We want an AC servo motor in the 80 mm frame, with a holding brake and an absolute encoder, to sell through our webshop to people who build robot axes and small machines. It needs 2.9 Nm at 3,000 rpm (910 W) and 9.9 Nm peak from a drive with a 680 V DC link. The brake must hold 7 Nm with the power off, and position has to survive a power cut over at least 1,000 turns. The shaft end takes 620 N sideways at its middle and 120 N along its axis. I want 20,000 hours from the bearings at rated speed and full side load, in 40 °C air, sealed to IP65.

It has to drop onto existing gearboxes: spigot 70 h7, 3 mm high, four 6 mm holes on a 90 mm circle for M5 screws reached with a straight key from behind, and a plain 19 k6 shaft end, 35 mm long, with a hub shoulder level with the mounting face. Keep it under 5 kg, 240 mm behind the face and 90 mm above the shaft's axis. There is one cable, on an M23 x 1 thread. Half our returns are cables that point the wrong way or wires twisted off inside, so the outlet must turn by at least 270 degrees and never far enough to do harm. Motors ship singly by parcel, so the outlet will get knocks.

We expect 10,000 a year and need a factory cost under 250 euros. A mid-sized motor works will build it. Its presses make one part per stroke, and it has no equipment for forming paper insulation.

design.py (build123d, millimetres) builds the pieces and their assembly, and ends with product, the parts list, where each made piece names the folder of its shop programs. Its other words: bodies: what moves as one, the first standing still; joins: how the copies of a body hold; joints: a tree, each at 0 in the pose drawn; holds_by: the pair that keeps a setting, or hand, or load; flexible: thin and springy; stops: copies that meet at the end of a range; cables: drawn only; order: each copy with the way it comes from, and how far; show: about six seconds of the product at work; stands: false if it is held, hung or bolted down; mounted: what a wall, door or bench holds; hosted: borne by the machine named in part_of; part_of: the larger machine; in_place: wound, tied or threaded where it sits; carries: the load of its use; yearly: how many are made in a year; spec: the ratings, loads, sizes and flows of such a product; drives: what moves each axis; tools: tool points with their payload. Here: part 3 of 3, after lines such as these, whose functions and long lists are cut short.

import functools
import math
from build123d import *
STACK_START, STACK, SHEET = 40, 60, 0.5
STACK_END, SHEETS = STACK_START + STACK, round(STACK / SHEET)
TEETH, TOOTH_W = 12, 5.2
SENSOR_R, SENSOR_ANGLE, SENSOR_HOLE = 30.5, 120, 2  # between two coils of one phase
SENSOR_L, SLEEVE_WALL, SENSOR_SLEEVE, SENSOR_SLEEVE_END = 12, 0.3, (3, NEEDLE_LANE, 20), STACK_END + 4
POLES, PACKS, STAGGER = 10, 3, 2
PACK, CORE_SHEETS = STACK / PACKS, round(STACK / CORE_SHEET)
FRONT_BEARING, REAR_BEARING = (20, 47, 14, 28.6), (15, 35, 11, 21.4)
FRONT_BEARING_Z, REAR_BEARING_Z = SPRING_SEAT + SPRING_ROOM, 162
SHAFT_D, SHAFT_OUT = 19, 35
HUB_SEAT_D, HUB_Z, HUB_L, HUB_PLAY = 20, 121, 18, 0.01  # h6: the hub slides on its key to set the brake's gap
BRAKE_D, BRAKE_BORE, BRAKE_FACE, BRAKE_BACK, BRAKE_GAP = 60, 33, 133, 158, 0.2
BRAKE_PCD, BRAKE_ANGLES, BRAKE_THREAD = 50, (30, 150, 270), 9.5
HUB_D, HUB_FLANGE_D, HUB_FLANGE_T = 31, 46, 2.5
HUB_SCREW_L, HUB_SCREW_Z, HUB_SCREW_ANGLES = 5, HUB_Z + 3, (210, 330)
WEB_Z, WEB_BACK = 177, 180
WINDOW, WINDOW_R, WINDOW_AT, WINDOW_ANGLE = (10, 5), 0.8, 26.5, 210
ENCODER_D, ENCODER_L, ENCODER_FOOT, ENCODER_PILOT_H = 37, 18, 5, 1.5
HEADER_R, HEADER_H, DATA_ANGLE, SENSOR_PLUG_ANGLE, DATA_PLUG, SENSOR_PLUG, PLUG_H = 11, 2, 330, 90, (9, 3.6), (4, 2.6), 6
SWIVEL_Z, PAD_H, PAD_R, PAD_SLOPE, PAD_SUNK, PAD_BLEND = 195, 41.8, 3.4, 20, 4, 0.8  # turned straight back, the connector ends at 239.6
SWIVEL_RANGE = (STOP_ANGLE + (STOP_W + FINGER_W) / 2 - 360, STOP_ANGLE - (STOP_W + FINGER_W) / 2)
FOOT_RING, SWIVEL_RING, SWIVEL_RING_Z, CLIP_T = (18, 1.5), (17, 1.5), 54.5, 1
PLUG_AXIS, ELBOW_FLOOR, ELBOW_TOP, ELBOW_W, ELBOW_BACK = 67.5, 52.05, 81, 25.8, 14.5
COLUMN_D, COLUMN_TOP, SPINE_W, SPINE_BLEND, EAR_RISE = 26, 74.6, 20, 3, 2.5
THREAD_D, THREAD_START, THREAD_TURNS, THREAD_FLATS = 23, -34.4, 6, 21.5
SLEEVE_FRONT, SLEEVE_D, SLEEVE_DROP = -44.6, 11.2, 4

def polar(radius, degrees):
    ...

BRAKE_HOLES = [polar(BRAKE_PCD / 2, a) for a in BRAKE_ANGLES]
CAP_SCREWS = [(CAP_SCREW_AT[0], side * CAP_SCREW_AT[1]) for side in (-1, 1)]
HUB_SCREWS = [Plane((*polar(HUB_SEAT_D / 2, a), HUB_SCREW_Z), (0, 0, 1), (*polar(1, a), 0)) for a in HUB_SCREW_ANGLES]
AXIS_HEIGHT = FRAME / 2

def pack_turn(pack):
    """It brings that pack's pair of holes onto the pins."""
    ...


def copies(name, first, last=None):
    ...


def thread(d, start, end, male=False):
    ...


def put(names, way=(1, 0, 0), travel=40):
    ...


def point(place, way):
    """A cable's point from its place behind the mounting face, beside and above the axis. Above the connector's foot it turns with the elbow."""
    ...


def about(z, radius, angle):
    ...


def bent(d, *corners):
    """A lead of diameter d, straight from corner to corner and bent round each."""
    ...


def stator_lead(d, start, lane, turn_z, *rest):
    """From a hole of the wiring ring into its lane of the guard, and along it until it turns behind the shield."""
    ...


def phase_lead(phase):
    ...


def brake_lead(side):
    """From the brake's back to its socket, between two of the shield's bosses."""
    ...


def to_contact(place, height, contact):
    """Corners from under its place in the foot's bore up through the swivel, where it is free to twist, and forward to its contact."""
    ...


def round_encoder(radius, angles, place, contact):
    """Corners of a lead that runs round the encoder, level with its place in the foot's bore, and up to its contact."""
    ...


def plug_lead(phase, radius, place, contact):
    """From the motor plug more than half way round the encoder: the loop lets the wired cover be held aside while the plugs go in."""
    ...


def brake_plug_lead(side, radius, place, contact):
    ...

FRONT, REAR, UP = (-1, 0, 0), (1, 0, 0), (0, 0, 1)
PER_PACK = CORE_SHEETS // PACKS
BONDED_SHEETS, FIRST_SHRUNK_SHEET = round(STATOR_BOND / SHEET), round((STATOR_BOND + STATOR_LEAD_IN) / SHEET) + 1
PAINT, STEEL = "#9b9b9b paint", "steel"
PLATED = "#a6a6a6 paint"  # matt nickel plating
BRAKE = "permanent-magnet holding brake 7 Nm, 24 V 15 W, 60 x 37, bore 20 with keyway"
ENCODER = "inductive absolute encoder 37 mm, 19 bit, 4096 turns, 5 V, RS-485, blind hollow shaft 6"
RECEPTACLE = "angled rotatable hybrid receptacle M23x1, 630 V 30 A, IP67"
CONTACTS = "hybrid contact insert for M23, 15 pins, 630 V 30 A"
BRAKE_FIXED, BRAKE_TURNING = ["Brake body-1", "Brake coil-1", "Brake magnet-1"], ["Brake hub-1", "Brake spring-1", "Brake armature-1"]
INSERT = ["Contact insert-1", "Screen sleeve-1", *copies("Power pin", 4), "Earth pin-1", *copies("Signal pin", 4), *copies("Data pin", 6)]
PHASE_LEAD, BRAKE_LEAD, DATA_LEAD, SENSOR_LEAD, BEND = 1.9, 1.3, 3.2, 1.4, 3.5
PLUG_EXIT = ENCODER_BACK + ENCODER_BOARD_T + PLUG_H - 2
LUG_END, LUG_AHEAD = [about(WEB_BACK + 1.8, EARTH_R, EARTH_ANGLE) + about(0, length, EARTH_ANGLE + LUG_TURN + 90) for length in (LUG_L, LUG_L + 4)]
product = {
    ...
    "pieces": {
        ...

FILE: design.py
        "Retaining band": {"bought": "resin-impregnated glass banding tape 0.25", "material": "fabric", "finish": "#d8cf9a plastic", "grams": 4},
        "Insulating tape": {"bought": "self-adhesive aramid insulating tape 14 x 0.25, class H", "material": "fabric", "finish": "#efe6cf plastic", "grams": 0.8},
        "Terminal pin": {"bought": "tinned bobbin terminal pin 1 x 8, with a barbed shank", "material": "phosphor bronze", "finish": "zinc steel", "grams": 0.05},
        "Pack pin": {"bought": "ISO2338 4x60"},
        "Magnet": {"bought": "NdFeB arc magnet N45UH 20 x 11 x 3, nickel plated", "material": "NdFeB", "finish": "chrome", "grams": 4},
        "Temperature sensor": {"bought": "PT1000 winding temperature sensor 2.4 x 1 x 12, with double-insulated lead", "material": "ceramic", "finish": "white plastic", "grams": 0.3},
        "Sensor sleeve": {"bought": "polyimide sleeve, three layers, closed end, reinforced insulation 4 kV", "material": "polyimide", "finish": "#c98a1e plastic", "grams": 0.1},
        "Key": {"bought": "parallel key DIN 6885 A 6x6x22", "material": "steel C45", "finish": STEEL, "grams": 6},
        # Sealed bearings, clearance C3, greased for 150 C; each outer ring carries its balls and seals
        "Front inner ring": {"bought": "BEARING 6204"},
        "Front outer ring": {"bought": "BEARING 6204"},
        "Rear inner ring": {"bought": "BEARING 6202"},
        "Rear outer ring": {"bought": "BEARING 6202"},
        "Wave spring": {"bought": "bearing preload wave spring 46.4 x 39 x 0.5, four waves, 3.8 free, 170 N at 2", "material": "spring steel", "finish": "blackened steel", "grams": 2, "flexible": True},
        "Bore circlip": {"bought": "bevelled circlip for a 35 bore, 1.5 thick, 15 degrees", "material": "spring steel", "finish": "blackened steel", "grams": 3.5, "flexible": True},
        "Shaft circlip": {"bought": "circlip DIN 471 15x1", "material": "spring steel", "finish": "blackened steel", "grams": 0.7, "flexible": True},
        "Lip seal": {"bought": "radial shaft seal 20x30x5 FKM", "material": "rubber FKM", "finish": "black rubber", "grams": 4},
        "Bearing O-ring": {"bought": "ORING 47x1.5", "material": "rubber FKM"},
        "Brake body": {"bought": BRAKE, "material": "steel", "finish": "zinc steel", "grams": 305,
                       "threads": [thread(4, (*p, BRAKE_BACK), (*p, BRAKE_BACK - BRAKE_THREAD)) for p in BRAKE_HOLES]},
        "Brake coil": {"bought": BRAKE, "material": "copper", "finish": "copper", "grams": 60},
        "Brake magnet": {"bought": BRAKE, "material": "NdFeB", "finish": "chrome", "grams": 27},

        "Brake hub": {"bought": BRAKE, "material": "steel", "finish": "blackened steel", "grams": 76,
                      "threads": [thread(4, screw.offset((HUB_D - HUB_SEAT_D) / 2).origin, screw.origin) for screw in HUB_SCREWS]},
        "Brake spring": {"bought": BRAKE, "material": "spring steel", "finish": STEEL, "grams": 4},
        "Brake armature": {"bought": BRAKE, "material": "steel", "finish": "zinc steel", "grams": 46},
        "Encoder case": {"bought": ENCODER, "material": "aluminium", "finish": "aluminium", "grams": 26},
        "Encoder board": {"bought": ENCODER, "material": "FR4", "finish": "green plastic", "grams": 5},
        "Encoder rotor": {"bought": ENCODER, "material": "steel", "finish": STEEL, "grams": 8},
        "Data plug": {"bought": "keyed encoder plug, 15 poles, friction lock, for 125 C", "material": "PA6-GF30 V0", "finish": "black plastic", "grams": 0.5},
        "Sensor plug": {"bought": "keyed plug, 2 poles, friction lock, for 125 C", "material": "PA6-GF30 V0", "finish": "white plastic", "grams": 0.2},
        "Motor socket": {"bought": "keyed socket with snap-in foot, 3 poles, pitch 7.62, 1000 V 32 A, for 150 C", "material": "PPS-GF40", "finish": "white plastic", "grams": 7},
        "Motor plug": {"bought": "keyed latching plug, 3 poles, pitch 7.62, 1000 V 32 A, for 150 C", "material": "PPS-GF40", "finish": "white plastic", "grams": 5},
        "Brake socket": {"bought": "keyed panel socket, 2 poles, pitch 3, 250 V 5 A", "material": "PA6-GF30 V0", "finish": "black plastic", "grams": 0.6},
        "Brake plug": {"bought": "keyed latching plug, 2 poles, pitch 3, 250 V 5 A", "material": "PA6-GF30 V0", "finish": "black plastic", "grams": 0.4},
        "Earth lug": {"bought": "crimp ring terminal M4, 1.5 mm2", "material": "copper", "finish": "zinc steel", "grams": 0.7},  # tinned
        "Connector foot": {"bought": RECEPTACLE, "material": "zinc", "finish": PLATED, "grams": 25},
        "Connector elbow": {"bought": RECEPTACLE, "material": "zinc", "finish": PLATED, "grams": 35,
                            "threads": [thread(2.5, (*p, COLUMN_TOP), (*p, COLUMN_TOP - 8)) for p in CAP_SCREWS]},
        # The motor holds the cap; only its thread goes to the machine, whose cable nut it takes
        "Connector cap": {"bought": RECEPTACLE, "material": "zinc", "finish": PLATED, "grams": 70, "hosted": True,
                          "threads": [thread(THREAD_D, (THREAD_START, 0, PLUG_AXIS), (THREAD_START + THREAD_TURNS, 0, PLUG_AXIS), male=True)]},
        "Cap gasket": {"bought": RECEPTACLE, "material": "rubber FKM", "finish": "black rubber", "grams": 0.4},
        "Swivel clip": {"bought": "crescent retaining clip 18 x 1", "material": "spring steel", "finish": STEEL, "grams": 0.7, "flexible": True},
        "Contact insert": {"bought": CONTACTS, "material": "PA6-GF30 V0", "finish": "black plastic", "grams": 4},
        "Screen sleeve": {"bought": CONTACTS, "material": "brass", "finish": STEEL, "grams": 3},  # nickel plated
        "Power pin": {"bought": CONTACTS, "material": "brass", "finish": "brass", "grams": 0.5},
        "Earth pin": {"bought": CONTACTS, "material": "brass", "finish": "brass", "grams": 0.55},
        "Signal pin": {"bought": CONTACTS, "material": "brass", "finish": "brass", "grams": 0.12},
        "Data pin": {"bought": CONTACTS, "material": "brass", "finish": "brass", "grams": 0.05},
        "Foot O-ring": {"bought": "ORING 18x1.5", "material": "rubber FKM"},
        "Swivel O-ring": {"bought": "ORING 17x1.5", "material": "rubber FKM"},
        "Barrel O-ring": {"bought": "ORING 20.4x1.9", "material": "rubber FKM"},
        "Dowel": {"bought": "ISO2338 3x8"},
        # The earth screw is locked by its washer; all others carry a thread-locking patch, which is not drawn
        "Flange screw": {"bought": "ISO4762 M4x16"},
        "Brake screw": {"bought": "ISO4762 M4x30"},
        "Hub screw": {"bought": "ISO4026 M4x5"},
        "Shield screw": {"bought": "ISO4762 M3x10"},
        "Encoder screw": {"bought": "ISO4762 M3x10"},
        "Centre screw": {"bought": "ISO4762 M3x12"},
        "Earth screw": {"bought": "ISO4762 M4x8"},
        "Earth washer": {"bought": "DIN137 M4"},
        **{name: {"bought": f"hexalobular pan head screw M{d}x{length}, stainless", "material": "stainless steel 304", "finish": STEEL, "grams": grams,
                  "threads": [thread(d, (0, 0, 0), (0, 0, -length), male=True)]}
           for name, d, length, grams in (("Cover screw", 4, 35, 4.5), ("Foot screw", 3, 10, 0.8), ("Cap screw", 2.5, 10, 0.6))},
    },
    "bodies": {
        "frame": ["Housing-1"],
        "rotor": ["Shaft-1", *copies("Rotor lamination", CORE_SHEETS), *copies("Magnet", POLES * PACKS), *copies("Balance disc", 2), "Retaining band-1", *copies("Pack pin", 2), "Key-1",
                  "Front inner ring-1", "Rear inner ring-1", "Shaft circlip-1", *BRAKE_TURNING, *copies("Hub screw", 2), "Encoder rotor-1", "Centre screw-1"],
        "elbow": ["Connector elbow-1", "Cap gasket-1", "Connector cap-1", *copies("Cap screw", 2), "Barrel O-ring-1", *INSERT],
    },
    "joins": [
        # The coated laminations are glued into stacks; impregnating resin holds liners, wedges, insulators, coils and guard, and fills the gaps between them
        *[[f"Stator lamination-{k}", f"Stator lamination-{k + 1}", "glue"] for k in range(1, SHEETS)],
        *[[name, "Housing-1", "glue"] for name in copies("Stator lamination", BONDED_SHEETS)],  # one-part epoxy, class H, cured at 140 C
        *[[name, "Housing-1", "press"] for name in copies("Stator lamination", FIRST_SHRUNK_SHEET, SHEETS)],
        *[[name, f"Stator lamination-{SHEETS // 2}", "glue"] for name in copies("Slot liner", TEETH)],
        *[[name, "Stator lamination-1", "glue"] for name in copies("Tooth insulator", TEETH)],
        *[[name, f"Stator lamination-{SHEETS}", "glue"] for name in copies("Tooth insulator", TEETH + 1, 2 * TEETH)],
        *[[f"Coil-{k}", f"Tooth insulator-{k + end}", "glue"] for k in range(1, TEETH + 1) for end in (0, TEETH)],
        *[[f"Slot wedge-{k}", f"Slot liner-{k}", "glue"] for k in range(1, TEETH + 1)],
        *[[f"Phase separator-{k}", f"Coil-{2 * k % TEETH + 1}", "glue"] for k in range(1, TEETH // 2 + 1)],
        *[[f"Terminal pin-{k + 1}", other, how] for k in range(2 * TEETH)
          for other, how in ((f"Tooth insulator-{TEETH + k // 2 + 1}", "press"), (f"Coil-{k // 2 + 1}", "solder"), ("Wiring ring-1", "solder"))],
        ["Temperature sensor-1", "Sensor sleeve-1", "glue"],
        ["Sensor sleeve-1", "Coil-5", "glue"],
        ["Lead guard-1", "Wiring ring-1", "glue"],
        ["Insulating tape-1", "Wiring ring-1", "glue"],
        *[[name, "Shaft-1", "press"] for name in (*copies("Rotor lamination", CORE_SHEETS), *copies("Balance disc", 2), "Front inner ring-1", "Rear inner ring-1")],
        *[[f"Rotor lamination-{k}", f"Rotor lamination-{k + 1}", "glue"] for k in range(1, CORE_SHEETS)],
        *[[name, "Rotor lamination-1", "glue"] for name in copies("Pack pin", 2)],
        ["Balance disc-1", "Rotor lamination-1", "glue"],
        ["Balance disc-2", f"Rotor lamination-{CORE_SHEETS}", "glue"],
        # Each magnet is bonded to its whole pack, and the band is wound and cured over all thirty
        *[[f"Magnet-{p * POLES + k + 1}", f"Rotor lamination-{p * PER_PACK + PER_PACK // 2}", "glue"] for p in range(PACKS) for k in range(POLES)],
        *[["Retaining band-1", f"Magnet-{p * POLES + 1}", "tie"] for p in (0, PACKS - 1)],
        ["Dowel-1", "Housing-1", "press"],
        ["Lip seal-1", "Front flange-1", "press"],
        ["Rear outer ring-1", "Rear shield-1", "press"],
        ["Brake socket-1", "Rear shield-1", "snap"],
        ["Brake plug-1", "Brake socket-1", "press"],
        ["Motor socket-1", "Rear shield-1", "snap"],
        ["Motor plug-1", "Motor socket-1", "press"],
        ["Data plug-1", "Encoder board-1", "press"],
        ["Sensor plug-1", "Encoder board-1", "press"],
        ["Contact insert-1", "Connector cap-1", "press"],  # it latches in the barrel
        ["Swivel clip-1", "Connector foot-1", "clamp"],
    ],
    "joints": [
        {"name": "shaft", "type": "hinge", "on": "frame", "moves": "rotor", "at": [FRONT_BEARING_Z + FRONT_BEARING[2] / 2, 0, AXIS_HEIGHT], "axis": [1, 0, 0]},
        {"name": "swivel", "type": "hinge", "on": "frame", "moves": "elbow", "at": [SWIVEL_Z, 0, AXIS_HEIGHT + SWIVEL_RING_Z], "axis": [0, 0, 1],
         "range": list(SWIVEL_RANGE), "holds_by": ["Swivel O-ring-1", "Connector elbow-1"]},
    ],
    "stops": [{"joint": "swivel", "at": end, "between": ["Connector cap-1", "Connector foot-1"]} for end in SWIVEL_RANGE],
    # Rated at 3,000 rpm; with less torque it runs to 8,540
    "drives": [{"joint": "shaft", "by": ["Coil-1", "Magnet-1"], "rated": 2.9, "peak": 9.9, "speed": 3000 * 6, "brake": True}],
    # The motor lifts no payload: this is the 620 N that its shaft may carry radially
    "tools": [{"on": "Shaft-1", "at": [-SHAFT_OUT / 2, 0, AXIS_HEIGHT], "payload_kg": 63}],
    # Every rail comes from the servo drive in its cabinet, which also holds the fuses, the current limit, the stop circuit (safe torque off) and the brake switch:
    #   phases U, V, W: 680 V DC link, 4.3 A at standstill, 17.5 A for seconds; pins A, B, C (30 A), 1 mm2 leads, motor plug (1000 V 32 A), wiring ring, twelve coils in star
    #   brake: 24 V, 0.63 A; pin 4 (plus) and pin 1 (0 V), 0.5 mm2 leads, brake plug, brake coil; without power the brake holds
    #   encoder: 5 V, 0.15 A, with clock and data; pins 5 to 10, screened cable, data plug
    #   temperature sensor: fed and read by the encoder, behind reinforced insulation; double-insulated twin lead in a lane of its own, sensor plug
    #   protective earth: pin PE, which makes first, 1 mm2 lead, ring lug on its own screw in the rear shield
    "cables": [
        *[{"d": PHASE_LEAD, "finish": f"{colour} plastic", "through": way}
          for phase, pin, colour, radius, place in (("U", "A", "blue", 26.5, (0.8, -2.9)), ("V", "B", "brown", 32, (-1.6, 3.1)), ("W", "C", "black", 32, (0.8, 5.5)))
          for way in (phase_lead(phase), plug_lead(phase, radius, place, pin))],
        *[{"d": BRAKE_LEAD, "finish": f"{colour} plastic", "through": way}
          for pin, colour, side, radius, place in (("4", "red", 1, 23.5, (-4.1, -3.8)), ("1", "white", -1, 25.5, (-4.1, 3.8)))
          for way in (brake_lead(side), brake_plug_lead(side, radius, place, pin))],
        {"d": PHASE_LEAD, "finish": "green and yellow plastic",
         "through": bent(PHASE_LEAD, LUG_END, LUG_AHEAD, about(WEB_BACK + 7, 32.5, 352), about(WEB_BACK + 9, 31.5, 12), *round_encoder(28, (42,), (-1.6, -5), "PE"))},
        {"d": DATA_LEAD, "finish": "grey rubber",
         "through": bent(DATA_LEAD, about(PLUG_EXIT, HEADER_R + DATA_PLUG[1] / 2, DATA_ANGLE), about(PLUG_EXIT, 33, DATA_ANGLE), Vector(PLUG_EXIT, 28.6, 12),
                         *to_contact((3.8, 0), 24, (0, -SLEEVE_DROP)))},
        {"d": SENSOR_LEAD, "finish": "white plastic",
         "through": [point(about(SENSOR_SLEEVE_END, SENSOR_R, SENSOR_ANGLE), REAR),
                     *stator_lead(SENSOR_LEAD, polar(SENSOR_R, SENSOR_ANGLE), "sensor", PLUG_EXIT,
                                  *[about(PLUG_EXIT, radius, SENSOR_PLUG_ANGLE) for radius in (ENCODER_D / 2, HEADER_R + SENSOR_PLUG[1] / 2)])]},
    ],
    "order": [
        {"group": "sensor", "steps": [{"put": ["Sensor sleeve-1"]}, put("Temperature sensor-1", travel=25)]},
        {"group": "stator", "steps": [
            {"put": ["Stator lamination-1"]},
            *[put(name, travel=3) for name in copies("Stator lamination", 2, SHEETS)],
            put(copies("Slot liner", TEETH), travel=70),
            put(copies("Tooth insulator", TEETH), FRONT, 10),
            put(copies("Tooth insulator", TEETH + 1, 2 * TEETH), REAR, 10),
            put(copies("Terminal pin", 2 * TEETH), travel=10),
            {"put": copies("Coil", TEETH), "in_place": "wound"},
            put(copies("Slot wedge", TEETH), travel=85),
            put(copies("Phase separator", TEETH // 2), travel=90),
            put("@sensor", travel=35),
            put("Wiring ring-1", travel=10),
            put("Lead guard-1", travel=10),  # the four leads, with motor socket and sensor plug on their ends, are pressed into its lanes
            {"put": ["Insulating tape-1"], "in_place": "wound"}]},
        {"group": "core", "steps": [
            {"put": ["Rotor lamination-1"]},
            put(copies("Pack pin", 2), travel=5),
            *[put(name, travel=STACK + 2) for name in copies("Rotor lamination", 2, CORE_SHEETS)]]},
        {"group": "shield", "steps": [
            {"put": ["Rear shield-1"]},
            put(["Rear inner ring-1", "Rear outer ring-1"], FRONT, 25),  # into the warmed seat, with retaining compound
            put("Bore circlip-1", FRONT, 15),
            put("Brake socket-1", FRONT, 30)]},
        {"group": "rotor", "steps": [
            {"put": ["Shaft-1"]},
            put("Balance disc-1", travel=160),
            put("@core", travel=160),
            put("Balance disc-2", travel=100),
            *[put(f"Magnet-{p * POLES + k + 1}", (0, *polar(1, pack_turn(p) + k * 360 / POLES)), 10) for p in range(PACKS) for k in range(POLES)],
            {"put": ["Retaining band-1"], "in_place": "wound"},
            put("Key-1", UP, 10),
            put(BRAKE_FIXED + BRAKE_TURNING, travel=80),
            put("@shield", travel=45),
            put("Shaft circlip-1", travel=25),
            put(copies("Brake screw", 3)),
            # The brake's gap lies open all round: the hub is slid up to a feeler gauge and locked, and then the rotor is balanced
            *[put(f"Hub screw-{k + 1}", (0, *polar(1, a)), 25) for k, a in enumerate(HUB_SCREW_ANGLES)]]},
        {"group": "flange", "steps": [{"put": ["Front flange-1"]}, put("Wave spring-1", travel=25), put("Bearing O-ring-1", travel=20), put("Gasket-1", travel=20)]},
        # The insert comes with its leads crimped on; they leave by the cap's open back, and pass foot and grommet before the cap goes down
        {"group": "cap", "steps": [{"put": ["Connector cap-1"]}, put(INSERT, FRONT, 25), put("Barrel O-ring-1", FRONT, 25)]},
        {"group": "cover", "steps": [
            {"put": ["Rear cover-1"]},
            put(["Lead grommet-1", "Foot O-ring-1"], UP, 10),
            put("Connector foot-1", UP, 10),
            put(copies("Foot screw", 4), UP, 25),
            put("Swivel O-ring-1", UP, 10),
            put("Connector elbow-1", UP, 15),
            put("Swivel clip-1", FRONT, 25),
            put("Cap gasket-1", UP, 35),
            put("@cap", UP, 35),
            put(copies("Cap screw", 2), UP, 15)]},
        {"group": "housing", "steps": [
            {"put": ["Housing-1"]},
            put("@stator", FRONT, 180),  # into the heated housing, with epoxy round the front of the stack and in the keyway; it cures standing on the shoulder
            put("Dowel-1", FRONT, 15)]},
        # The nest holds the shaft, not the frame: a hollow anvil passes through the shield's bore and bears on the shoulder behind the circlip, clear of the encoder's stub
        {"put": ["@rotor"]},
        put("@housing", FRONT, 220),  # on a guided carriage; the leads' tails lie outward over the housing's end, and the guard passes through the shield's open notch
        put(copies("Shield screw", 4), travel=20),
        put(["Front inner ring-1", "Front outer ring-1"], FRONT, 65),  # by its inner ring, against the anvil and with the carriage free, so that no ball carries the force
        put("Motor socket-1", travel=25),
        put("@flange", FRONT, 65),
        put(copies("Flange screw", 4), FRONT, 30),
        # The closed motor leaves the anvil, and from here on the nest holds the housing
        put("Lip seal-1", FRONT, 45),
        put(["Encoder case-1", "Encoder board-1", "Encoder rotor-1"], travel=20),
        put([*copies("Encoder screw", 3), "Centre screw-1"], travel=30),
        put("Sensor plug-1", travel=30),
        put("Gasket-2", travel=35),
        # These four hang on the leads of the wired cover, which is held aside meanwhile
        put("Motor plug-1", (0, *polar(1, WINDOW_ANGLE + 90)), 20),
        put(["Data plug-1", "Brake plug-1", "Earth lug-1"], travel=30),
        put("Earth washer-1", travel=30),
        put("Earth screw-1", travel=30),
        put("@cover"),
        put(copies("Cover screw", 4), travel=50),
    ],
    "show": [{"move": {"swivel": -180}, "seconds": 1.2}, {"move": {"shaft": 90}, "seconds": 0.5}, {"move": {"shaft": 180}, "seconds": 0.5},
             {"move": {"shaft": 1440}, "seconds": 1.6, "steady": True}, {"move": {"shaft": 0}, "seconds": 1.2}, {"move": {"swivel": 0}, "seconds": 1.2}],
    "carries": [{"on": ["Shaft-1"], "newtons": 620}],
    "part_of": "driven axis of a robot or machine",
    "stands": False,
    "mounted": ["Front flange-1"],
    "spec": {"grams": 4120, "size": [251.5, 82, 122.5], "volts": 680, "watts": 910, "ip": 65,
             "mates": [["Front flange-1", "PCD 90"], ["Connector cap-1", "M23x1"]],
             "loads": [{"on": "Shaft-1", "newtons": 620, "way": [0, 0, -1], "at": [-SHAFT_OUT / 2, 0, AXIS_HEIGHT]},
                       {"on": "Shaft-1", "newtons": 120, "way": [1, 0, 0], "at": [-SHAFT_OUT, 0, AXIS_HEIGHT]}, {"joint": "shaft", "newton_metres": 9.9}]},
}
